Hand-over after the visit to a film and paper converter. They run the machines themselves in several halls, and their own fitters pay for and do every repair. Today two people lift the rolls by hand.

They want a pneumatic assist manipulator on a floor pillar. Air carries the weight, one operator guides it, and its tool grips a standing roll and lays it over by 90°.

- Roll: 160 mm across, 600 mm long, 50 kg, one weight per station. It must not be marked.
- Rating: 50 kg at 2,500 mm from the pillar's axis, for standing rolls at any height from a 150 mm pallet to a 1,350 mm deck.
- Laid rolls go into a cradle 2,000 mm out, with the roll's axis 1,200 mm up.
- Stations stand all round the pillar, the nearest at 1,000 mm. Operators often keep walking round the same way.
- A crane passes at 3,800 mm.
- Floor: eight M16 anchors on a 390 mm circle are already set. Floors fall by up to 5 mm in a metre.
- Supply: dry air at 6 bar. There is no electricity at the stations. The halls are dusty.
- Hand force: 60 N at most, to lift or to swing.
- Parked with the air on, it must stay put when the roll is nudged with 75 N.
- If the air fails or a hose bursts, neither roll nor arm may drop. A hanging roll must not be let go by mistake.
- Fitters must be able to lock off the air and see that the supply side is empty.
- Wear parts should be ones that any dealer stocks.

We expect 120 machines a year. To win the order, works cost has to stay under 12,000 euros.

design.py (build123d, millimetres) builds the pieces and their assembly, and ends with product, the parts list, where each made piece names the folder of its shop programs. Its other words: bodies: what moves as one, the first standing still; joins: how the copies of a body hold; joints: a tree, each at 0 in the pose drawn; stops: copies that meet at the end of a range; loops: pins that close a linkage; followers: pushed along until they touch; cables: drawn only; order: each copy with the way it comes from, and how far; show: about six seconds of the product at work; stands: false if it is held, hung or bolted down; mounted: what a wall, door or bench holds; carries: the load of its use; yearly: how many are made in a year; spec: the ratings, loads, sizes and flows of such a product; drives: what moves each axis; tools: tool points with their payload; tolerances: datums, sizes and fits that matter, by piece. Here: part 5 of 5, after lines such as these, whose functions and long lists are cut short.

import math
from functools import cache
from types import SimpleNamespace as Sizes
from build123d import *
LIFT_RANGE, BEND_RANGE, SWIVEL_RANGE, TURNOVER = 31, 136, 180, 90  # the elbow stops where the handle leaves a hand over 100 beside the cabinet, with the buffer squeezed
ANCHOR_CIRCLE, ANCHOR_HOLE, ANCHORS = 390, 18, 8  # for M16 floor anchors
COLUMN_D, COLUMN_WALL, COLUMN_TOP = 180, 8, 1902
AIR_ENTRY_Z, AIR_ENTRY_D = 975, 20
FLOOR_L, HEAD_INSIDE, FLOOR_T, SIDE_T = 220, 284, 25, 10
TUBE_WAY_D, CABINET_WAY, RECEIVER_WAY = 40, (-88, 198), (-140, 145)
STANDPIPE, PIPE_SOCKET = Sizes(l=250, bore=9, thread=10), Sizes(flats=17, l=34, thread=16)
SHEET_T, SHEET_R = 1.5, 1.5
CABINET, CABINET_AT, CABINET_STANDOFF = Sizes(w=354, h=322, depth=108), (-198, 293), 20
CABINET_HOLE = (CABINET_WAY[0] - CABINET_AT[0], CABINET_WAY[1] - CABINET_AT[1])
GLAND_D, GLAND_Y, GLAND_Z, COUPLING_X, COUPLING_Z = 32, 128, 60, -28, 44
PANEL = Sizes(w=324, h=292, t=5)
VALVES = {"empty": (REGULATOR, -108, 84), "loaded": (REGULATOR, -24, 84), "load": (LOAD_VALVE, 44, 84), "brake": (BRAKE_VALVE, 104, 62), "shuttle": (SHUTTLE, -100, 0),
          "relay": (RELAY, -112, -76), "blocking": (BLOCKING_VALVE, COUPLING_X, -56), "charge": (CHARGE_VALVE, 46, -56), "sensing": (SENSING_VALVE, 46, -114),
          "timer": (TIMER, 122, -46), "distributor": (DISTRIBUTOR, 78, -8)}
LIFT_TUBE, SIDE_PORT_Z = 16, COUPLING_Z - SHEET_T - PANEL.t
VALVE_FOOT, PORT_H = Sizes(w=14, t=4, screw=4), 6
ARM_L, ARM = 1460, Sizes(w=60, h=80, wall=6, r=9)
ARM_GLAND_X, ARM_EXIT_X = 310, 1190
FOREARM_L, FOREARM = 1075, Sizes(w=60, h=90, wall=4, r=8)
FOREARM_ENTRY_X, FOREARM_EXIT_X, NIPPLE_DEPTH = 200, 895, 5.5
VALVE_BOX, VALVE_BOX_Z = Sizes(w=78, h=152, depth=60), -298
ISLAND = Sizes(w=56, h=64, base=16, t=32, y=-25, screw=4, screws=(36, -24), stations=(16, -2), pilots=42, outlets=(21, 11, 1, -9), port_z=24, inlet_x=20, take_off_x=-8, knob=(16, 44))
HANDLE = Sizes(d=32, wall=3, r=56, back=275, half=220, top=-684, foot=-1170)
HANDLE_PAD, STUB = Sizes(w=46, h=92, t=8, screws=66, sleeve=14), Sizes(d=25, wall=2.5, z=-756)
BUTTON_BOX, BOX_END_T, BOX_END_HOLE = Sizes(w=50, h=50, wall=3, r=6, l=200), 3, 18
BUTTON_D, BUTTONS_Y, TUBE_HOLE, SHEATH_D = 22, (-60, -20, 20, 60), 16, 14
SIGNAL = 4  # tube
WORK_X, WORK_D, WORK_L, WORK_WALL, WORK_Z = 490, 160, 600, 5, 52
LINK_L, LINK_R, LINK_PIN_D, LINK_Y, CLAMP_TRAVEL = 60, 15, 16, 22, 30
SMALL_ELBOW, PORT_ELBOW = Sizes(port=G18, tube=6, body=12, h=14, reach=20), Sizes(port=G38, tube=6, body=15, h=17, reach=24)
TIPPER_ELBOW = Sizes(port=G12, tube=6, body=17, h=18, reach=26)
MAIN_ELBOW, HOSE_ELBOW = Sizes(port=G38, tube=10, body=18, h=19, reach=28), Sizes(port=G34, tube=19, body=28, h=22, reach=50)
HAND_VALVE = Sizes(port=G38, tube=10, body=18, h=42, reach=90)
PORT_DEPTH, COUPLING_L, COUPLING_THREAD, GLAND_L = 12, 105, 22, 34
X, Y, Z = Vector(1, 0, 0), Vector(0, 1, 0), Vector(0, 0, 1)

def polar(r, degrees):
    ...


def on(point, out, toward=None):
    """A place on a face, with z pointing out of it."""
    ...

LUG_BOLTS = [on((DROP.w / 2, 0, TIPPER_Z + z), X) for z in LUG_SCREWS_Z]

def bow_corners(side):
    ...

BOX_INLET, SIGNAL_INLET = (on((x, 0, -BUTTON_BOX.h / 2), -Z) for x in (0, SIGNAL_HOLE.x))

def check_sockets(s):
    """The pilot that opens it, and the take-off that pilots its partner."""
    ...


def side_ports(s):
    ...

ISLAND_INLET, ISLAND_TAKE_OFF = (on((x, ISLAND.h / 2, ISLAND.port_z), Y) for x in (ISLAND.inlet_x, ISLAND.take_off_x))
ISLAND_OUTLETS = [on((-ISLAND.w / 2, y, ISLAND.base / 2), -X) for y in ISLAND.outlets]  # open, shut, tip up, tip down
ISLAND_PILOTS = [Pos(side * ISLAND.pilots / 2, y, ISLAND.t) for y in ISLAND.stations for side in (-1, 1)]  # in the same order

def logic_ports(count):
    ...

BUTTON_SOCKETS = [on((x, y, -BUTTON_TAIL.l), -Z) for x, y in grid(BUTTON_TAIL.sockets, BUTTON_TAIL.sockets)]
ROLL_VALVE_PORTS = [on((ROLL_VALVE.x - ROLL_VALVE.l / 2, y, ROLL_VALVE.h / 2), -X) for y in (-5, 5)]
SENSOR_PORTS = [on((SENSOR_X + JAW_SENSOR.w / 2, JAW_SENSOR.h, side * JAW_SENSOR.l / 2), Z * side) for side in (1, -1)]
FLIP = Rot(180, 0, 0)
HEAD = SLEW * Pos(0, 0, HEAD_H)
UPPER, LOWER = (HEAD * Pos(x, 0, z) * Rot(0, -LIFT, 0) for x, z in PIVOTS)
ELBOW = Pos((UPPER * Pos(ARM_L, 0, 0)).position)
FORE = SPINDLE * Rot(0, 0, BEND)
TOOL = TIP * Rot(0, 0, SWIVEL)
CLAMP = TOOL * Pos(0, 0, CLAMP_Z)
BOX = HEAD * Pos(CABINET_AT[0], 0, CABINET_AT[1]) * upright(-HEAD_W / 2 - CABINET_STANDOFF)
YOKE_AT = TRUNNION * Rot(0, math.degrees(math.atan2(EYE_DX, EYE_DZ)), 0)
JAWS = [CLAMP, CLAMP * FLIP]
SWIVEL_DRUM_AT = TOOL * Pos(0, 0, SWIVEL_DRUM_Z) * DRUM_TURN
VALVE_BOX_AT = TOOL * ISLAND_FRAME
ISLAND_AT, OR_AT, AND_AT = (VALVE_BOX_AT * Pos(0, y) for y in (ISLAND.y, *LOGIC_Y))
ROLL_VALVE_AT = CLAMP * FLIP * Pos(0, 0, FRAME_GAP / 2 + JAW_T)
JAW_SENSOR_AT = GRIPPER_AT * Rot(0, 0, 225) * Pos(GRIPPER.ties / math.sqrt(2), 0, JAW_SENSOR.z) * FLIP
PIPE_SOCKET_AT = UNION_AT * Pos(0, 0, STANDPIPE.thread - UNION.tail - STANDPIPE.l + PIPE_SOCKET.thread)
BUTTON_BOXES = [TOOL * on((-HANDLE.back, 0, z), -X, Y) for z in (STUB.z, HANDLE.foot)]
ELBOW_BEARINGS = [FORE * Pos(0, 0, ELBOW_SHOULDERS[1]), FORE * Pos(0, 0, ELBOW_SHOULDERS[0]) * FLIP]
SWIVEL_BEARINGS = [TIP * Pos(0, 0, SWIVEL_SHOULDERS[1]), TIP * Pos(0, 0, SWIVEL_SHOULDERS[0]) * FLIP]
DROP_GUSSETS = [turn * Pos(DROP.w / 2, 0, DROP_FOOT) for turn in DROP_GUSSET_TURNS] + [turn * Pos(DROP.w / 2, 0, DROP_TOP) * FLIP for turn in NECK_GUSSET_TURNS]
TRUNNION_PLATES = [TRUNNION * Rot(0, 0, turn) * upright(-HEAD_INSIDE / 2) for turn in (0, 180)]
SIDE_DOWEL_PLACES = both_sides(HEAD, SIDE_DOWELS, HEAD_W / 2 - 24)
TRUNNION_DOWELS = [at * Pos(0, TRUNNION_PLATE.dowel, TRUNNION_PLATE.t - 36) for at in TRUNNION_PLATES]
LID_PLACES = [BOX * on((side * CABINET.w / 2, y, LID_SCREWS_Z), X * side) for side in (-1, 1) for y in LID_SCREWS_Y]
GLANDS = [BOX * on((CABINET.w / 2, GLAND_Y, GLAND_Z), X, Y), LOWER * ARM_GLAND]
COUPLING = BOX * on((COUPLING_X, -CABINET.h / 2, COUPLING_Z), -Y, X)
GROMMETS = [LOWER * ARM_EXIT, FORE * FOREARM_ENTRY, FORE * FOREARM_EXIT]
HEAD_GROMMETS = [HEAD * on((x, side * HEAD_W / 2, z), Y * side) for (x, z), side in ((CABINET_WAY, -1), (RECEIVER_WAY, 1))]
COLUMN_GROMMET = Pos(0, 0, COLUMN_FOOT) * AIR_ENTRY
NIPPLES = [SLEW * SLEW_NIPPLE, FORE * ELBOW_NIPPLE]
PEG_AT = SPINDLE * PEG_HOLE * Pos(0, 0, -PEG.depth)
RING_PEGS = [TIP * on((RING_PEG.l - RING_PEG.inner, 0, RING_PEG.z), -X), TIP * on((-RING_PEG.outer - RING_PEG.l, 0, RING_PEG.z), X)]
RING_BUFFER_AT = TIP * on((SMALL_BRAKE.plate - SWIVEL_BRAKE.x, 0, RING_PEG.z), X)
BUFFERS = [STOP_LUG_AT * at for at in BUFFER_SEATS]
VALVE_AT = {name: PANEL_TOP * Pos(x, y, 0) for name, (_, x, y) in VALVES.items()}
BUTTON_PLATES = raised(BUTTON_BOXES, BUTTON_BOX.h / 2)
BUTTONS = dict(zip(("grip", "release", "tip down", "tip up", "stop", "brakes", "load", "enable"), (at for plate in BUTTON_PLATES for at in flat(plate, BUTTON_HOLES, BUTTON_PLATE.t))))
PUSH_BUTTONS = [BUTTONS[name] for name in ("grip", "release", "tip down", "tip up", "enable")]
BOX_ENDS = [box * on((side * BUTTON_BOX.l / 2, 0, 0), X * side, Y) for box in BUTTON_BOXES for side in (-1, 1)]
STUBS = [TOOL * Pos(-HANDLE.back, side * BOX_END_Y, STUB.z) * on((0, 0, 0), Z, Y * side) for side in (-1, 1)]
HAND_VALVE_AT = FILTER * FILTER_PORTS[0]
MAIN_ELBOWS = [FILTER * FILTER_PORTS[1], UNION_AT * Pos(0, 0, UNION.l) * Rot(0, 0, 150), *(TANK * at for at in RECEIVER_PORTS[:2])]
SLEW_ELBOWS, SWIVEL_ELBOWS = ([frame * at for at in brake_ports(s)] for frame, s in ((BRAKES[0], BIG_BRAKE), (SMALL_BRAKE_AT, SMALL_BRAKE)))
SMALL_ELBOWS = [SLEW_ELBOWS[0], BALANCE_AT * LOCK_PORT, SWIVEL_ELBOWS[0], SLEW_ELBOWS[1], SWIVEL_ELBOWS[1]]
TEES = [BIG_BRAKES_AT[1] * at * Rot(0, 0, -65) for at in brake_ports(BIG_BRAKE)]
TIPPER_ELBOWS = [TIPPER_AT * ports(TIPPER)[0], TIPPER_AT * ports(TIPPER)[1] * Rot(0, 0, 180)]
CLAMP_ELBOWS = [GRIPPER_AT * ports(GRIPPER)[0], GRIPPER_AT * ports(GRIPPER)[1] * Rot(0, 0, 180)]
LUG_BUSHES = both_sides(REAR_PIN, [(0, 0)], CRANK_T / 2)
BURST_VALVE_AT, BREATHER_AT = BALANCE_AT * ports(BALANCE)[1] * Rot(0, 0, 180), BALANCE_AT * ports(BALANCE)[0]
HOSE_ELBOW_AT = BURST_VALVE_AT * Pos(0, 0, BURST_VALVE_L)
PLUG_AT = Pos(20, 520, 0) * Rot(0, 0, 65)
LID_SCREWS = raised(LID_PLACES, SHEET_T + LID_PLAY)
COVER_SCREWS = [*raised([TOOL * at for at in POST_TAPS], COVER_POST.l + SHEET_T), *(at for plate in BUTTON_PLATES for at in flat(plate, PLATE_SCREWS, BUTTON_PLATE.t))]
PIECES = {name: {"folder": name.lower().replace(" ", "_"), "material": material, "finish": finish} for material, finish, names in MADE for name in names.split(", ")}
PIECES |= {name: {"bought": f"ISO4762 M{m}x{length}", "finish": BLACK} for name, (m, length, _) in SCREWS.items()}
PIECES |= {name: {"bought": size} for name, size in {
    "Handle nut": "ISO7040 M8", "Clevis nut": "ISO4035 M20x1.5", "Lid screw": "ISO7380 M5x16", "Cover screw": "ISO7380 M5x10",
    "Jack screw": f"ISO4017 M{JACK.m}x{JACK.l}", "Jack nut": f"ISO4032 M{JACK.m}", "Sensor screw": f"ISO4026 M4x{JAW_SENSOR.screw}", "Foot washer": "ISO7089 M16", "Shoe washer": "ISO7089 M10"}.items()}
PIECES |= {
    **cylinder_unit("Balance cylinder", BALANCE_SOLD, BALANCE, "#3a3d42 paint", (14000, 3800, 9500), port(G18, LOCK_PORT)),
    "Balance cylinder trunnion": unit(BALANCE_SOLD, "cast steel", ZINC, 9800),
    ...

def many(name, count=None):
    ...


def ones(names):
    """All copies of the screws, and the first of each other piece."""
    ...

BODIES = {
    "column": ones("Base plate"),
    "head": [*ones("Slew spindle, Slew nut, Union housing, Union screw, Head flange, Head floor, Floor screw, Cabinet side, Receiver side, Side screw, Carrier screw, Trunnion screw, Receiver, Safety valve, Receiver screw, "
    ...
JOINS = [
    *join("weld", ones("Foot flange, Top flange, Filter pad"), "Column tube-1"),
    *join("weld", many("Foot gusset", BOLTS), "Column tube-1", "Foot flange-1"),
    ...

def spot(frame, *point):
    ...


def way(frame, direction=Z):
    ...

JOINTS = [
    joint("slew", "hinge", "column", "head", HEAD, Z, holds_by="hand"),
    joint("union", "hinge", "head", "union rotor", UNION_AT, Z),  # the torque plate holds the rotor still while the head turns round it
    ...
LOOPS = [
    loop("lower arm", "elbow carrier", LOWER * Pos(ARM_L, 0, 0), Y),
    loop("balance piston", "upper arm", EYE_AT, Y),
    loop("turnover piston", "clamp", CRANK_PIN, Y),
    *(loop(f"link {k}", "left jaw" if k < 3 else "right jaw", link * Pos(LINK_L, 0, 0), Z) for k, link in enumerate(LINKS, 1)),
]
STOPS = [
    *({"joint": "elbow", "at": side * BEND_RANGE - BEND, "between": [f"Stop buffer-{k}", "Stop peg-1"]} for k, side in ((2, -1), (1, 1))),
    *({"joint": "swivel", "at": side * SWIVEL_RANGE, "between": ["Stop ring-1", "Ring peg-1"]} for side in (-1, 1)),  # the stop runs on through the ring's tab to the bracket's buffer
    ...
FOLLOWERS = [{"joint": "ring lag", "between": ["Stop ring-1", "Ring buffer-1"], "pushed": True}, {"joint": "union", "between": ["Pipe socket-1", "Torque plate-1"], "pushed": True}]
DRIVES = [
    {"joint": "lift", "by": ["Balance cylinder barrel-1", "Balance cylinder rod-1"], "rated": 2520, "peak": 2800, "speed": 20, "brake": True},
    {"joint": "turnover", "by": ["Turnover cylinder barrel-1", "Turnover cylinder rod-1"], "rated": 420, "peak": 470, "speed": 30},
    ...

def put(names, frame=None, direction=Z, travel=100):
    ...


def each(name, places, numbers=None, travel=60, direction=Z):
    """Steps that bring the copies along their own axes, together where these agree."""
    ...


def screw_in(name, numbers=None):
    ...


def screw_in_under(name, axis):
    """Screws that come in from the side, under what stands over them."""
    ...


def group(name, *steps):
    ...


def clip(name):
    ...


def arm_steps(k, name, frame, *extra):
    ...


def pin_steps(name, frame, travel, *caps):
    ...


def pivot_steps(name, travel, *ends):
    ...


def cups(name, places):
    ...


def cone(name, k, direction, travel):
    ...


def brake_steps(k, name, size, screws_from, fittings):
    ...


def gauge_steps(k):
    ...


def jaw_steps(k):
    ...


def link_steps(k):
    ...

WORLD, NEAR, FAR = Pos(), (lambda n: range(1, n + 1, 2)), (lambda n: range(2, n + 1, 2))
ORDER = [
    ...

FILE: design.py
    group("balance cylinder", put(ones("Balance cylinder caps, Balance cylinder barrel, Balance cylinder trunnion, Balance cylinder rod")), put("Eye nut-1", YOKE_AT),
          put(ones("Rod eye, Rod eye ball"), YOKE_AT), put("Burst valve-1", BURST_VALVE_AT), put("Hose elbow-1", HOSE_ELBOW_AT), put("Breather-1", BREATHER_AT), *each("Small elbow", SMALL_ELBOWS, [2])),
    put("@balance cylinder", WORLD, -Y, 400), put("Carrier-1", WORLD, -Y), put("Cabinet side-1", WORLD, -Y),
    *each("Side dowel", SIDE_DOWEL_PLACES, NEAR(8)), *screw_in("Side screw", NEAR(14)), *screw_in("Carrier screw", NEAR(12)), *each("Head grommet", HEAD_GROMMETS),
    *(step for k, at in enumerate(TRUNNION_PLATES, 1) for step in (group(f"trunnion {k}", put(f"Trunnion plate-{k}"), put(f"Trunnion bush-{k}", at, -Z)), put(f"@trunnion {k}", at))),
    *each("Trunnion dowel", TRUNNION_DOWELS), *screw_in("Trunnion screw"),
    group("lower arm", *arm_steps(2, "Lower arm", LOWER), put("Conduit gland-2", GLANDS[1]), *each("Grommet", GROMMETS, [1])),
    put("@lower arm", LOWER, X, 250), *pivot_steps("Head pin-2", 330, 3, 4),
    group("upper arm", *arm_steps(1, "Upper arm", UPPER, put("Tail plate-1", WORLD, -Y, 120), put("Tail plate-2", WORLD, Y, 120))),
    put("@upper arm", UPPER, X, 520), *pivot_steps("Head pin-1", 330, 1, 2),
    put(many("Eye spacer", 2), WORLD, Z, 260), *pin_steps("Tail pin-1", WORLD, 200, 9, 10),
    put("Receiver-1", WORLD, Y), *screw_in("Receiver screw"), *each("Main elbow", MAIN_ELBOWS, (3, 4)), put("Safety valve-1", WORLD),
    put("Drain pipe-1", WORLD, -Z, 40), put("Drain cock-1", WORLD, -Z, 40), gauge_steps(2),
    group("blocking valve", put("Blocking valve-1"), put("Overload valve-1", BOX, Y, 30), put("Sensing pipe-1", BOX, X, 30), put("Sensing valve-1", BOX, X, 60)),
    group("valve panel", put("Valve panel-1"), put("@blocking valve", BOX), put([*many("Balance regulator", 2), *ones("Load valve, Brake valve, Shuttle valve, Relay valve, Charge valve, Delay valve, Distributor")], BOX),
          *screw_in("Valve screw"), gauge_steps(3), put("Panel grommet-1", BOX)),
    group("cabinet", put("Cabinet-1"), *each("Rivet nut", LID_PLACES, None, 20), put("@valve panel", BOX, Z, 130), put("Conduit gland-1", GLANDS[0]), put("Gland nut-1", GLANDS[0], -Z, 15),
          put("Hose coupling-1", COUPLING), put("Coupling nut-1", COUPLING, -Z, 22)),
    put(many("Cabinet spacer", 4), BOX), put("@cabinet", BOX), *screw_in("Cabinet screw"),
    group("elbow carrier", put("Elbow plate-1"), put(many("Cheek", 2), WORLD)),
    group("elbow spindle", put("Elbow spindle-1"), put("Stop peg-1", PEG_AT), put("Elbow dowel-1", WORLD), put("Elbow seal-1", WORLD, -Z, 150), cone("Elbow", 1, -Z, 150)),
    group("drop tube", put("Tool flange-1"), put("Drop tube-1", WORLD), put("Swivel flange-1", WORLD), *each("Drop gusset", DROP_GUSSETS, None, 60, X),
          put("Swivel spindle-1", WORLD), *screw_in("Swivel screw"), put("Ring peg-1", RING_PEGS[0]), put("Stop ring-1", WORLD, Z, 200),
          put("Swivel drum-1", WORLD, Z, 200), put("Drum set screw-1", SWIVEL_DRUM_AT, X, 30), put("Swivel seal-1", WORLD, Z, 150), cone("Swivel", 2, Z, 150)),
    group("forearm", put("Forearm tube-1"), put("Elbow hub-1", FORE, -X), put("Swivel hub-1", FORE, X), put("Elbow bracket-1", WORLD), put(many("Shoe guide", 2), WORLD), put("Stop lug-1", WORLD),
          put("Swivel bracket-1", WORLD, -Z), *each("Stop buffer", BUFFERS, None, 20), put("Ring peg-2", RING_PEGS[1], -Z, 60), put("Ring buffer-1", RING_BUFFER_AT, Z, 20),
          *cups("Elbow", ELBOW_BEARINGS), *cups("Swivel", SWIVEL_BEARINGS), *each("Grease nipple", NIPPLES, [2]), *each("Grommet", GROMMETS, (2, 3)),
          put("@elbow spindle", WORLD, Z, 220), cone("Elbow", 2, -Z, 70), put("Elbow nut-1", WORLD, -Z), put("Elbow cap-1", WORLD, -Z), put("@elbow carrier", WORLD), *screw_in("Elbow screw"),
          put("@drop tube", WORLD, -Z, 220), cone("Swivel", 1, Z, 60), put("Swivel nut-1", WORLD), put("Swivel cap-1", WORLD),
          *brake_steps(1, "Elbow", "Big", 5, each("Branch tee", TEES, None, 25)), *brake_steps(2, "Swivel", "Small", 1, each("Small elbow", SMALL_ELBOWS, (3, 5), 25))),
    put("@forearm", WORLD, X, 150), *pivot_steps("Tip pin-1", 130, 5, 6), *pivot_steps("Tip pin-2", 130, 7, 8),
    put(ones("Valve island, Or valve, And valve"), VALVE_BOX_AT), *screw_in("Island screw"), put(many("Cover post", 2), VALVE_BOX_AT),
    group("upper button box", put("Button box-1"), *each("Box end", BOX_ENDS, (1, 2)), *each("Handle stub", STUBS, None, 60, X)),
    group("handle", put("Button box-2"), *each("Box end", BOX_ENDS, (3, 4)), put("Right bow-1", TOOL, -Y), put("@upper button box", TOOL, Y), put("Left bow-1", TOOL, Y),
          put(many("Handle pad", 2), TOOL, X)),
    put(many("Handle sleeve", 2), TOOL, -Y), put("@handle", TOOL, -X), *screw_in("Handle bolt"), put(many("Handle nut", 2), TOOL, Y, 40),
    group("upper buttons", put("Button plate-1"), *each("Button valve", PUSH_BUTTONS, (1, 2, 3, 4))), put("@upper buttons", BUTTON_PLATES[0]),
    group("lower buttons", put("Button plate-2"), put(["Button valve-5", *ones("Brake button, Load selector, Stop button")], BUTTON_PLATES[1])), put("@lower buttons", BUTTON_PLATES[1]),
    group("cylinder lug", put("Cylinder lug-1"), *each("Lug bush", LUG_BUSHES)), put("@cylinder lug", TOOL, -X), put(many("Lug sleeve", len(LUG_BOLTS)), TOOL, X), *screw_in("Lug bolt"),
    group("wrist fork", put("Wrist plate-1"), put(many("Fork lug", 2), WORLD, -Z)), put("@wrist fork", WORLD, -Z), *screw_in_under("Wrist screw", TOOL),
    jaw_steps(1), jaw_steps(2),
    group("linkage", put("Crosshead-1"), put(many("Crosshead pin", 2), WORLD), *(step for k in (1, 2, 3, 4) for step in link_steps(k)),
          *(step for k, jaw in enumerate(JAWS, 1) for step in (put(f"Link sleeve-{k}", jaw, Y), put(f"@jaw {k}", jaw, Y), put(f"Tail dowel-{k}", jaw)))),
    group("clamp frame", put("Front plate-1"), put(many("Frame plate", 2), TOOL, X)),
    group("clamp", put("Rear plate-1"), put("Crank plate-1", TOOL, -X), put(["Wrist bush-1", "Clevis bush-1"], TOOL, -Y, 40), put("Wrist bush-2", TOOL, Y, 40),
          put(ones("Clamp cylinder caps, Clamp cylinder barrel, Clamp cylinder rod, Jaw sensor"), TOOL, X), put("Sensor screw-1", JAW_SENSOR_AT, X, 15), put("@clamp frame", TOOL, X), *screw_in("Clamp screw"),
          put("@linkage", TOOL, X, 200), *screw_in("Crosshead bolt"), put(many("Jaw pin", 2), WORLD, Z, 120), clip("Circlip-1"), clip("Circlip-2"),
          put("Seat bar-1", TOOL, X, 220), *screw_in("Seat screw"), put("Seat pad-1", TOOL, X, 220), *each("Clamp throttle", CLAMP_ELBOWS),
          put("Roll valve-1", ROLL_VALVE_AT), *screw_in("Roll valve screw")),
    put("@clamp", WORLD, -Z, 200), put("Wrist pin-1", TOOL, -Y), clip("Wrist circlip-1"),
    group("turnover cylinder", put(ones("Turnover cylinder caps, Turnover cylinder barrel, Turnover cylinder rod")), put("Rear clevis-1", WORLD), *screw_in("Clevis screw"),
          put("Clevis nut-1", WORLD, -Z), put("Rod clevis-1", WORLD, -Z), *each("Turnover throttle", TIPPER_ELBOWS)),
    {"put": ["@turnover cylinder"], "path": [way(TOOL, X * -60), way(TOOL, Y * -110), way(TOOL, Z * -900)]},
    put(ones("Rod clevis pin, Rear clevis pin"), TOOL, -Y), clip("Circlip-3"), clip("Circlip-4"),
    put("Valve cover-1", VALVE_BOX_AT), *each("Cover screw", COVER_SCREWS, None, 20), put("Cabinet lid-1", BOX), *each("Lid screw", LID_SCREWS, None, 20),
    put("Dummy roll-1", WORLD, Z, 400),
]


# Tubes. A way is a list of stations (body, point, direction); a direction of None is left to the run of the tube.

BLUE, RED, DARK = "#3f86c9 plastic", "#c8322a plastic", "black rubber"
BEND_RADIUS, SIGNAL_BEND = 3.5, 12.5  # in diameters; of the signal tubes in the handle
ARM_TUBES, BOW_TUBES = 6, 6  # in the arms' bundle, and in the far bow


def via(body, frame, *points):
    return [(body, (frame * Pos(point)).position, None) for point in points]


def leaving(body, place, z=0):
    return [(body, (place * Pos(0, 0, z)).position, Vector(way(place)))]


def entering(body, place, z=0):
    return [(body, (place * Pos(0, 0, z)).position, -Vector(way(place)))]


def mouth(place, s):
    return place * on((s.reach, 0, s.h), X)


def laid(body, frame, r, *corners):
    """Straight runs from corner to corner, with bends of radius r."""
    points = [(frame * Pos(corner)).position for corner in corners]
    stations = []
    for a, b, c in zip(points, points[1:], points[2:]):
        u, v = (b - a).normalized(), (c - b).normalized()
        cut = r * math.tan(math.radians(u.get_angle(v)) / 2)
        stations += [(body, b - u * cut, u), (body, b + v * cut, v)]
    return stations


def steered(stations):
    legs = [(b - a).normalized() for (_, a, _), (_, b, _) in zip(stations, stations[1:])]
    means = [(a + b).normalized() for a, b in zip(legs[:1] + legs, legs + legs[-1:])]
    return [(body, point, mean if ahead is None else ahead) for (body, point, ahead), mean in zip(stations, means)]


def strand(stations, k, count, d):
    """The way of one of the tubes that lie round the middle of a bundle."""
    across, over = polar(d / 2 / math.sin(math.pi / count) + 0.1, 360 * (k + 0.5) / count)
    side, shifted = Vector(0.3, 1, 0.2), []
    for body, point, ahead in steered(stations):
        side = (side - ahead * side.dot(ahead)).normalized()
        shifted.append((body, point + side * across + ahead.cross(side) * over, ahead))
    return shifted


def tube(d, finish, *ways):
    return {"d": d, "finish": finish, "through": [[body, list(point), list(ahead)] for body, point, ahead in steered([station for part in ways for station in part])]}


def valve_port(name, k, z=None):
    """In the cabinet's frame; z gives a point straight above it."""
    s, x, y = VALVES[name]
    return Vector(x + s.ports[k][0], y + s.ports[k][1], z or SHEET_T + PANEL.t + s.t + PORT_H)


def from_valve(name, k, d, z, *corners):
    return leaving("head", BOX * Pos(valve_port(name, k))) + laid("head", BOX, BEND_RADIUS * d, valve_port(name, k), valve_port(name, k, z), *corners)


def jumper(d, finish, z, a, b, *corners):
    return tube(d, finish, from_valve(*a, d, z, *((x, y, z) for x, y in corners), valve_port(*b, z), valve_port(*b)), entering("head", BOX * Pos(valve_port(*b))))


def side_port(name, k):
    return VALVE_AT[name] * side_ports(VALVES[name][0])[k]


def out_of_cabinet(name, k, d, z, dx, dy):
    x, y = CABINET_HOLE[0] + dx, CABINET_HOLE[1] + dy
    return from_valve(name, k, d, z, (x, y, z), (x, y, 0)) + entering("head", BOX * Pos(x, y, -CABINET_STANDOFF - SIDE_T - 8))


def into_conduit(name, k, z, x):
    return from_valve(name, k, VALVES[name][0].ports[k][2], z, (x, GLAND_Y, GLAND_Z), (CABINET.w / 2, GLAND_Y, GLAND_Z))[:3]


CONDUIT = [*leaving("head", GLANDS[0], GLAND_L), *via("head", HEAD, (90, -226, 388), (124, -210, 312), (137, -176, 226)), *via("lower arm", HEAD, (180, -108, 178), (253, -30, 226)),
           *entering("lower arm", GLANDS[1], GLAND_L)]
ARM_RUN = [*leaving("head", GLANDS[0], -12), *CONDUIT, *laid("lower arm", LOWER, 32, (ARM_GLAND_X, 0, -ARM.h), (ARM_GLAND_X, 0, 0), (ARM_EXIT_X, 0, 0), (ARM_EXIT_X, 0, -ARM.h)),
           *leaving("lower arm", GROMMETS[0], 5), *via("elbow carrier", ELBOW, (-215, 0, -280), (-170, 10, -340), (-175, 35, -405), (-200, 110, -455), (-110, 170, -420), (-20, 150, -395))]
ROUND_ELBOW = via("forearm", FORE, (-80, 105, 5), (60, 170, 5), (170, 125, 0))
FOREARM_RUN = [*entering("forearm", GROMMETS[1], 12), *laid("forearm", FORE, 30, (FOREARM_ENTRY_X, FOREARM.w, 0), (FOREARM_ENTRY_X, 0, 0), (FOREARM_EXIT_X, 0, 0), (FOREARM_EXIT_X, 0, FOREARM.h)),
               *leaving("forearm", GROMMETS[2], 25), *via("forearm", FORE, (860, 0, 140), (785, -10, 170), (715, -35, 145), (712, -60, 70), (770, -75, -5), (885, -85, -70))]
DOWN_THE_DROP = [*leaving("drop tube", TOOL * on((-46, 72, -366), -Z)),
                 *via("drop tube", TOOL, (-62, 44, -398), (-64, -16, -398), (-22, -50, -424), (5, -46, -485), (4, -46, -570), (-26, -56, -630), (-32, -58, -684))]
TO_CLAMP = via("drop tube", TOOL, (-24, -52, -790), (8, -62, -866), (70, -76, -905))
# The tubes to the clamp hang free from the handle down. They arch out and come back toward the wrist, so that each keeps 100 of slack at the full turnover.
WRIST_LOOP = via("clamp", TOOL, (150, -90, -928), (212, -104, -968), (226, -116, -1025), (186, -124, -1066))
THROUGH_BOW = [*leaving("drop tube", BOX_ENDS[1], -2), *laid("drop tube", TOOL, 18, (-HANDLE.back, 0, STUB.z), (-HANDLE.back, HANDLE.half, STUB.z), bow_corners(1)[3]),
               *laid("drop tube", TOOL, HANDLE.r, *bow_corners(1)[2:]), *entering("drop tube", BOX_ENDS[3], -8)]
SHEATH_TOP, SHEATH_END = VALVE_BOX_AT * on((-VALVE_BOX.w / 2 - 8, 30, 30), -X), BUTTON_BOXES[0] * BOX_INLET
SHEATH_WAY = [*via("drop tube", TOOL, (-70, 100, -312), (-84, 92, -372), (-88, 48, -412), (-78, -24, -416), (-30, -68, -450), (-8, -64, -520), (-24, -72, -610), (-60, -86, -690), (-125, -84, -740), (-190, -36, -755))]

TO_SENSORS = via("drop tube", TOOL, (-205, -62, -766), (-150, -96, -772), (-70, -84, -778))
SENSOR_TUBES = [BUTTON_BOXES[0] * SIGNAL_INLET * Pos(0, side * (SIGNAL + 0.2) / 2) for side in (1, -1)]  # run, held
OR_PORTS, AND_PORTS = [OR_AT * at for at in logic_ports(4)], [AND_AT * at for at in logic_ports(3)]  # load, grip, load onward, out; release, weight-off, out


def moved(stations, frame, *shift):
    return [(body, point + Vector(way(frame, Vector(shift))), ahead) for body, point, ahead in stations]


def in_box(*points):
    return via("drop tube", VALVE_BOX_AT, *points)


def along_arms(k, x, z=ISLAND.port_z):
    """From the cabinet's gland down into the valve box, x from its middle and z out from the drop tube."""
    top = VALVE_BOX_AT * on((x, VALVE_BOX.h / 2 + 4, z), Y)
    return [*strand(ARM_RUN + ROUND_ELBOW + FOREARM_RUN, k, ARM_TUBES, 6), *via("drop tube", TOOL, (-105, 25 - x, -160)), *entering("drop tube", top)]


def brake_lines(k, port, z, lane, *round_hub):
    """One side of the elbow's brake and, onward from its tee, of the swivel's."""
    tee = TEES[k]
    return [tube(6, DARK, into_conduit("brake", port, z, 113), strand(ARM_RUN, lane, ARM_TUBES, 6), via("forearm", FORE, *round_hub), entering("forearm", mouth(tee, SMALL_ELBOW))),
            tube(6, DARK, leaving("forearm", mouth(tee * Rot(0, 0, 180), SMALL_ELBOW)), via("forearm", FORE, *[[(240, 76, 56), (228, 92, 10)], [(178, 76, 58), (200, 92, 14)]][k]),
                 strand(FOREARM_RUN, lane, ARM_TUBES, 6), via("forearm", FORE, (936 + 30 * k, -72, -118)), entering("forearm", mouth(SWIVEL_ELBOWS[k], SMALL_ELBOW)))]


def slew_brake_line(k, port, z, dx):
    x, drop = CABINET_WAY[0] + dx, spot(HEAD.inverse() * SLEW_ELBOWS[k] * Pos(0, 0, SMALL_ELBOW.h))
    return tube(6, DARK, out_of_cabinet("brake", port, 6, z, dx, -7), laid("head", HEAD, 24, (x, -140, 191), (x, -75 + dx, 191), (drop[0], -75 + dx, 70), (drop[0], -75 + dx, drop[2]), drop),
                entering("head", mouth(SLEW_ELBOWS[k], SMALL_ELBOW)))


def tool_line(k, finish, *ways):
    outlet = ISLAND_AT * ISLAND_OUTLETS[k]
    return tube(6, finish, leaving("drop tube", outlet), leaving("drop tube", outlet, 14), strand(DOWN_THE_DROP, k, 4, 6), *ways)


def cross_pilots(body, fittings, s):
    """Each line opens the check valve in the other port."""
    return [tube(SIGNAL, BLUE, leaving(body, fittings[0] * a), entering(body, fittings[1] * b)) for a, b in zip(check_sockets(s), check_sockets(s)[::-1])]


def signal(finish, start, *ways, end, bodies=("drop tube", "drop tube")):
    return tube(SIGNAL, finish, leaving(bodies[0], start), *ways, entering(bodies[1], end))


def socket(name, k):
    return BUTTONS[name] * BUTTON_SOCKETS[k]


def core(place, k):
    """The sheath's seven tubes, one in the middle and six round it, at its end."""
    return place * Pos(*polar((SIGNAL + 0.1) * bool(k), 60 * k)) * FLIP


def in_buttons(box, place, z=None):
    """A place's point in a button box's frame; z gives a point straight above or below it."""
    x, y, own = spot(BUTTON_BOXES[box].inverse() * place)
    return Vector(x, y, own if z is None else z)


def across_box(box, start, end, z):
    """Out of one socket, along the box at the height z, and into the other."""
    return signal(BLUE, start, laid("drop tube", BUTTON_BOXES[box], SIGNAL_BEND, in_buttons(box, start), in_buttons(box, start, z), in_buttons(box, end, z), in_buttons(box, end)), end=end)


def down_the_bow(k, start, end, z=-12):
    """From the upper button box to a socket in the lower one."""
    mouth_of_box = Vector(BUTTON_BOX.l / 2, 0, 0)
    return signal(BLUE, start, laid("drop tube", BUTTON_BOXES[0], SIGNAL_BEND, in_buttons(0, start), in_buttons(0, start, z), mouth_of_box + Z * z), strand(THROUGH_BOW, k, BOW_TUBES, SIGNAL),
                  laid("drop tube", BUTTON_BOXES[1], SIGNAL_BEND, mouth_of_box, in_buttons(1, end, -4 - k), in_buttons(1, end)), end=end)


def next_button(box, a, b, z=-6):
    return across_box(box, socket(*a), socket(*b), z)


# There are no electrics. The one supply is dry air at 6 bar; a cycle with 0.7 m of lift takes about 50 normal litres, one with the whole lift 65.
#   mains (10 mm): plug, hand valve, filter-regulator, up the column, standpipe, rotary union, receiver with check valve and safety valve, distributor
#   lift (16 mm and hose): relay, blocking valve with gauge and overload valve, hose, burst valve in the port, rod side of the balance cylinder: 1.9 bar empty, 2.7 with 50 kg; the other side breathes
#   balance signal (6 mm): the empty regulator, and the loaded one through the load valve, reach the relay by the shuttle valve
#   tool (8 mm, then 6): the island's two valves feed the clamp and the turnover through a piloted check valve in each of the four ports; let go, they centre, the tubes vent and the checks hold
# Signals (4 mm) are all pressure, so that a split tube gives none.
#   run: the island's take-off through the stop button; it feeds the enable button, the load selector and the clamp's sensors
#   grip, release, tip down, tip up: fed by the enable button, 414 mm below them, so that a drive moves only while both hands press
#   held: run through the jaw sensor, open only with the jaws at the roll's diameter, and the roll valve, open only with a roll on the seat
#   load: held through the selector at "loaded"; it opens the load valve, and by the OR valve keeps the clamp under pressure
#   free: the selector's second valve passes run at "empty" and held at "loaded", and the brake button passes that on to the brake valve
#   with free the brake valve pulls the three swing brakes off, opens the blocking valve and feeds the charge valve; without it they go on, it shuts, and the spring-set rod lock closes
#   rod lock: opened by the delay valve, 3 s after the charge valve has seen 1.5 bar on the cylinder's side of the blocking valve, by when the relay has balanced the arm
#   weight-off: the rod lock's air through the sensing valve, open under 2.1 bar on the cylinder's side; by the AND valve, release needs it
# So:
#   "loaded" with empty jaws, or a roll that slips out, gives no load signal and drops free: the arm is locked until the selector is back at "empty"
#   "empty" with a roll in the air lets it sink through the relay's throttle at 0.15 m/s, at the loaded pressure until it rests; with the brakes on the air stays shut in and weight-off has no feed
#   a burst hose shuts the burst valve and the charge valve: the air is trapped, the rod lock closes and release is barred
#   stop takes run away: both tool valves centre, and lift and swings are locked
#   loss of supply: the receiver has 17 normal litres above 3.5 bar, enough to tip, set down and release; at 3 bar all is as after a stop, and the brake valve's check keeps the air on the swing brakes
#   isolation: padlock the hand valve shut, lock the drain cock open and read its gauge; with the tool at rest, the overload valve's ring and the checks' buttons bleed the cylinders
CABLES = [
    tube(10, DARK, leaving("column", mouth(HAND_VALVE_AT, HAND_VALVE)),
         via("column", WORLD, (-160, -180, 925), (-208, -165, 830), (-235, -80, 670), (-232, 30, 525), (-195, 150, 365), (-135, 260, 230), (-55, 380, 80)), leaving("column", PLUG_AT * on((0, 0, 11), X))),
    tube(10, RED, leaving("column", mouth(MAIN_ELBOWS[0], MAIN_ELBOW)), via("column", WORLD, (-40, -220, 940), (-125, -240, 890), (-205, -190, 855), (-228, -105, 880), (-185, -35, 940)),
         entering("column", COLUMN_GROMMET, 20), laid("column", WORLD, 60, (-COLUMN_D, 0, AIR_ENTRY_Z), (0, 0, AIR_ENTRY_Z), (0, 0, COLUMN_TOP)), leaving("column", PIPE_SOCKET_AT, -PIPE_SOCKET.l)),
    tube(10, DARK, leaving("head", mouth(MAIN_ELBOWS[1], MAIN_ELBOW)), via("head", HEAD, (-100, 66, 122)), leaving("head", HEAD * on((RECEIVER_WAY[0] + 7, HEAD_INSIDE / 2 - 8, RECEIVER_WAY[1]), Y)),
         via("head", HEAD, (-132, 185, 152), (-136, 234, 205)), entering("head", mouth(MAIN_ELBOWS[2], MAIN_ELBOW), 90), entering("head", mouth(MAIN_ELBOWS[2], MAIN_ELBOW))),
    tube(10, DARK, from_valve("distributor", 0, 10, 90, (CABINET_HOLE[0], CABINET_HOLE[1] + 7, 90), (CABINET_HOLE[0], CABINET_HOLE[1] + 7, 0)),
         leaving("head", HEAD * on((CABINET_WAY[0], -120, CABINET_WAY[1] + 7), Y)), entering("head", mouth(MAIN_ELBOWS[3], MAIN_ELBOW), 110), entering("head", mouth(MAIN_ELBOWS[3], MAIN_ELBOW))),
    jumper(6, BLUE, 74, ("distributor", 1), ("empty", 0), (0, 24), (-80, 24)),
    jumper(6, BLUE, 82, ("distributor", 2), ("loaded", 0)),
    jumper(6, BLUE, 66, ("distributor", 3), ("brake", 0)),
    jumper(10, BLUE, 103, ("distributor", 4), ("relay", 0)),
    jumper(6, RED, 92, ("empty", 1), ("shuttle", 0)),
    jumper(6, RED, 74, ("loaded", 1), ("load", 0)),
    jumper(6, RED, 100, ("load", 1), ("shuttle", 1), (-20, 22)),
    jumper(6, RED, 90, ("shuttle", 2), ("relay", 1)),
    jumper(4, RED, 84, ("brake", 4), ("blocking", 0), (30, -20)),
    jumper(6, RED, 74, ("brake", 3), ("charge", 0)),
    jumper(4, RED, 84, ("blocking", 1), ("charge", 1)),
    jumper(6, RED, 62, ("charge", 2), ("timer", 0)),
    jumper(4, RED, 54, ("timer", 2), ("sensing", 0)),
    tube(LIFT_TUBE, DARK, leaving("head", side_port("relay", 0)), entering("head", side_port("blocking", 0))),
    tube(LIFT_TUBE, DARK, leaving("head", side_port("blocking", 1)), leaving("head", COUPLING, -COUPLING_THREAD)),
    tube(19, DARK, leaving("head", COUPLING, COUPLING_L), via("head", HEAD, (-250, -215, -120), (-295, -212, -222), (-365, -196, -262)), via("balance barrel", HEAD, (-448, -132, -237), (-484, -36, -177)),
         entering("balance barrel", mouth(HOSE_ELBOW_AT, HOSE_ELBOW))),
    slew_brake_line(0, 1, 72, 7), slew_brake_line(1, 2, 86, 0),
    tube(6, DARK, out_of_cabinet("timer", 1, 6, 62, -7, -7), via("head", HEAD, (-120, -50, 185)), via("balance barrel", HEAD, (-215, -10, 130)), entering("balance barrel", mouth(SMALL_ELBOWS[1], SMALL_ELBOW))),
    tube(26, DARK, CONDUIT),
    tube(8, BLUE, into_conduit("distributor", 5, 70, 130), along_arms(1, ISLAND.inlet_x), entering("drop tube", ISLAND_AT * ISLAND_INLET)),
    tube(SIGNAL, RED, into_conduit("load", 2, 64, 130), along_arms(2, 10, 32), in_box((8, 48, 35)), entering("drop tube", OR_PORTS[2])),
    tube(SIGNAL, RED, into_conduit("sensing", 1, 80, 140), along_arms(4, -12, 32), entering("drop tube", AND_PORTS[1])),
    tube(SIGNAL, BLUE, into_conduit("brake", 7, 60, 150), along_arms(5, -22), in_box((-24, 50, 28)), entering("drop tube", core(SHEATH_TOP, 2))),
    *brake_lines(0, 5, 72, 0, (-70, 112, 30), (30, 124, 72), (118, 92, 102)),
    *brake_lines(1, 6, 66, 3, (-70, 104, 22), (10, 108, 68), (66, 78, 102)),
    tool_line(0, BLUE, TO_CLAMP, WRIST_LOOP, via("clamp", TOOL, (150, -118, -1108)), entering("clamp", mouth(CLAMP_ELBOWS[0], PORT_ELBOW))),
    tool_line(1, DARK, moved(TO_CLAMP + WRIST_LOOP, TOOL, -3, -5, 3), via("clamp", TOOL, (105, -134, -1086), (48, -142, -1128), (62, -140, -1178), (125, -120, -1176)), entering("clamp", mouth(CLAMP_ELBOWS[1], PORT_ELBOW))),
    tool_line(2, BLUE, via("turnover barrel", TOOL, (-65, -74, -718), (-135, -72, -712), (-166, -35, -676)), entering("turnover barrel", mouth(TIPPER_ELBOWS[0], TIPPER_ELBOW))),
    tool_line(3, BLUE, via("turnover barrel", TOOL, (-65, -74, -726), (-135, -70, -728), (-166, -30, -748)), entering("turnover barrel", mouth(TIPPER_ELBOWS[1], TIPPER_ELBOW))),
    *cross_pilots("clamp", CLAMP_ELBOWS, PORT_ELBOW), *cross_pilots("turnover barrel", TIPPER_ELBOWS, TIPPER_ELBOW),
    # In the valve box
    signal(BLUE, ISLAND_AT * ISLAND_TAKE_OFF, in_box((-16, 21, 25)), end=core(SHEATH_TOP, 0)),
    signal(BLUE, OR_PORTS[0], in_box((-16, 28, 29)), end=core(SHEATH_TOP, 1)),
    signal(RED, OR_PORTS[1], in_box((-12, 29, 34)), end=core(SHEATH_TOP, 3)),
    signal(BLUE, AND_PORTS[0], in_box((-15, 42, 30)), end=core(SHEATH_TOP, 4)),
    signal(BLUE, ISLAND_AT * ISLAND_PILOTS[2], in_box((-17, -14, 52), (-14, 14, 46)), end=core(SHEATH_TOP, 5)),
    signal(BLUE, ISLAND_AT * ISLAND_PILOTS[3], in_box((14, -14, 54), (-8, 20, 48)), end=core(SHEATH_TOP, 6)),
    signal(BLUE, OR_PORTS[3], in_box((15, 12, 47)), end=ISLAND_AT * ISLAND_PILOTS[1]),
    signal(BLUE, AND_PORTS[2], in_box((2, 36, 42), (-14, 6, 47)), end=ISLAND_AT * ISLAND_PILOTS[0]),
    tube(SHEATH_D, BLUE, leaving("drop tube", SHEATH_TOP), SHEATH_WAY, entering("drop tube", SHEATH_END)),
    # In the handle. The six tubes in the far bow are drawn in by a cord while both windows are open; the last button's spare inlet is plugged.
    across_box(0, core(SHEATH_END, 3), socket("grip", 0), -10), across_box(0, core(SHEATH_END, 6), socket("tip up", 0), -10),
    signal(BLUE, core(SHEATH_END, 4), end=socket("release", 0)), signal(BLUE, core(SHEATH_END, 5), end=socket("tip down", 0)),
    next_button(0, ("grip", 3), ("release", 2)), next_button(0, ("release", 3), ("tip down", 2)), next_button(0, ("tip down", 3), ("tip up", 2)),
    down_the_bow(0, socket("tip up", 3), socket("enable", 0), -3),
    down_the_bow(1, core(SHEATH_END, 0), socket("stop", 0)),
    down_the_bow(2, core(SHEATH_END, 1), socket("load", 2), -8),
    down_the_bow(3, core(SHEATH_END, 2), socket("brakes", 2)),
    down_the_bow(4, SENSOR_TUBES[0] * FLIP, socket("stop", 2), -5),
    down_the_bow(5, SENSOR_TUBES[1] * FLIP, socket("load", 3), -9),
    next_button(1, ("stop", 3), ("enable", 2), -10), next_button(1, ("enable", 3), ("load", 1)), next_button(1, ("load", 0), ("brakes", 3)),
    # The same two tubes outside: run goes on to the jaw sensor, and held comes back from the roll valve
    signal(BLUE, SENSOR_TUBES[0], TO_SENSORS, moved(TO_CLAMP[1:] + WRIST_LOOP, TOOL, 4, -3, -4), via("clamp", TOOL, (132, -104, -1106), (106, -97, -1148), (100, -82, -1182)),
           end=JAW_SENSOR_AT * SENSOR_PORTS[0], bodies=("drop tube", "clamp")),
    signal(BLUE, JAW_SENSOR_AT * SENSOR_PORTS[1], via("clamp", TOOL, (186, -90, -1200), (222, -98, -1208), (262, -94, -1210), (310, -30, -1204)), end=ROLL_VALVE_AT * ROLL_VALVE_PORTS[1], bodies=("clamp", "clamp")),
    signal(BLUE, SENSOR_TUBES[1], moved(TO_SENSORS, TOOL, 0, 0, -5), moved(TO_CLAMP[1:] + WRIST_LOOP, TOOL, 2, -8, -4),
           via("clamp", TOOL, (134, -108, -1112), (116, -97, -1160), (150, -98, -1210), (222, -99, -1214), (262, -94, -1216), (312, -26, -1210)), end=ROLL_VALVE_AT * ROLL_VALVE_PORTS[0], bodies=("drop tube", "clamp")),
]
product = {
    "name": "Pillar-mounted pneumatic assist manipulator, 50 kg, with turnover roll clamp",
    "yearly": 120,
    "pieces": PIECES,
    "bodies": BODIES,
    "joins": JOINS,
    "joints": JOINTS,
    "loops": LOOPS,
    "stops": STOPS,
    "followers": FOLLOWERS,
    "drives": DRIVES,
    "tools": [{"on": "Seat pad-1", "at": spot(CLAMP, WORK_X, 0, 0), "payload_kg": 50}],
    "cables": CABLES,
    "order": ORDER,
    "show": [
        {"move": {"lift": 14, "elbow": 35, "swivel": -40}, "seconds": 1.2},
        {"move": {"slew": -55, "elbow": 70, "turnover": TURNOVER}, "seconds": 1.6},
        {"move": {"lift": -30}, "seconds": 1.3},
        {"move": {"grip": CLAMP_TRAVEL}, "seconds": 0.5},
        {"move": {"grip": 0}, "seconds": 0.5},
        {"move": {"slew": 0, "lift": 0, "elbow": 0, "swivel": 0, "turnover": 0}, "seconds": 1.9},
    ],
    "stands": False,
    "mounted": ["Base plate-1"],
    "carries": [{"on": ["Seat bar-1"], "newtons": 500}],
    "tolerances": {"together": [[side, mate] for side in ("Cabinet side", "Receiver side") for mate in ("Head floor", "Carrier")]},  # the head's dowel holes
    "spec": {
        "grams": 430000,
        "loads": [{"in": "Receiver-1", "bar": 6}, {"joint": "elbow", "newton_metres": 600}, {"joint": "swivel", "newton_metres": 140}],  # a hand's 400 N against each stop
        "mates": [["Base plate-1", f"PCD {ANCHOR_CIRCLE}"]],
        "flows": [{"of": "air", "bar": 6, "bore": 6, "in": spot(mouth(HAND_VALVE_AT, HAND_VALVE), 0, 0, -3), "out": spot(mouth(MAIN_ELBOWS[0], MAIN_ELBOW), 0, 0, -3)},
                  {"of": "air", "bar": 6, "bore": 6, "in": spot(PIPE_SOCKET_AT, 0, 0, 3 - PIPE_SOCKET.l), "out": spot(mouth(MAIN_ELBOWS[1], MAIN_ELBOW), 0, 0, -3)}],
    },
}
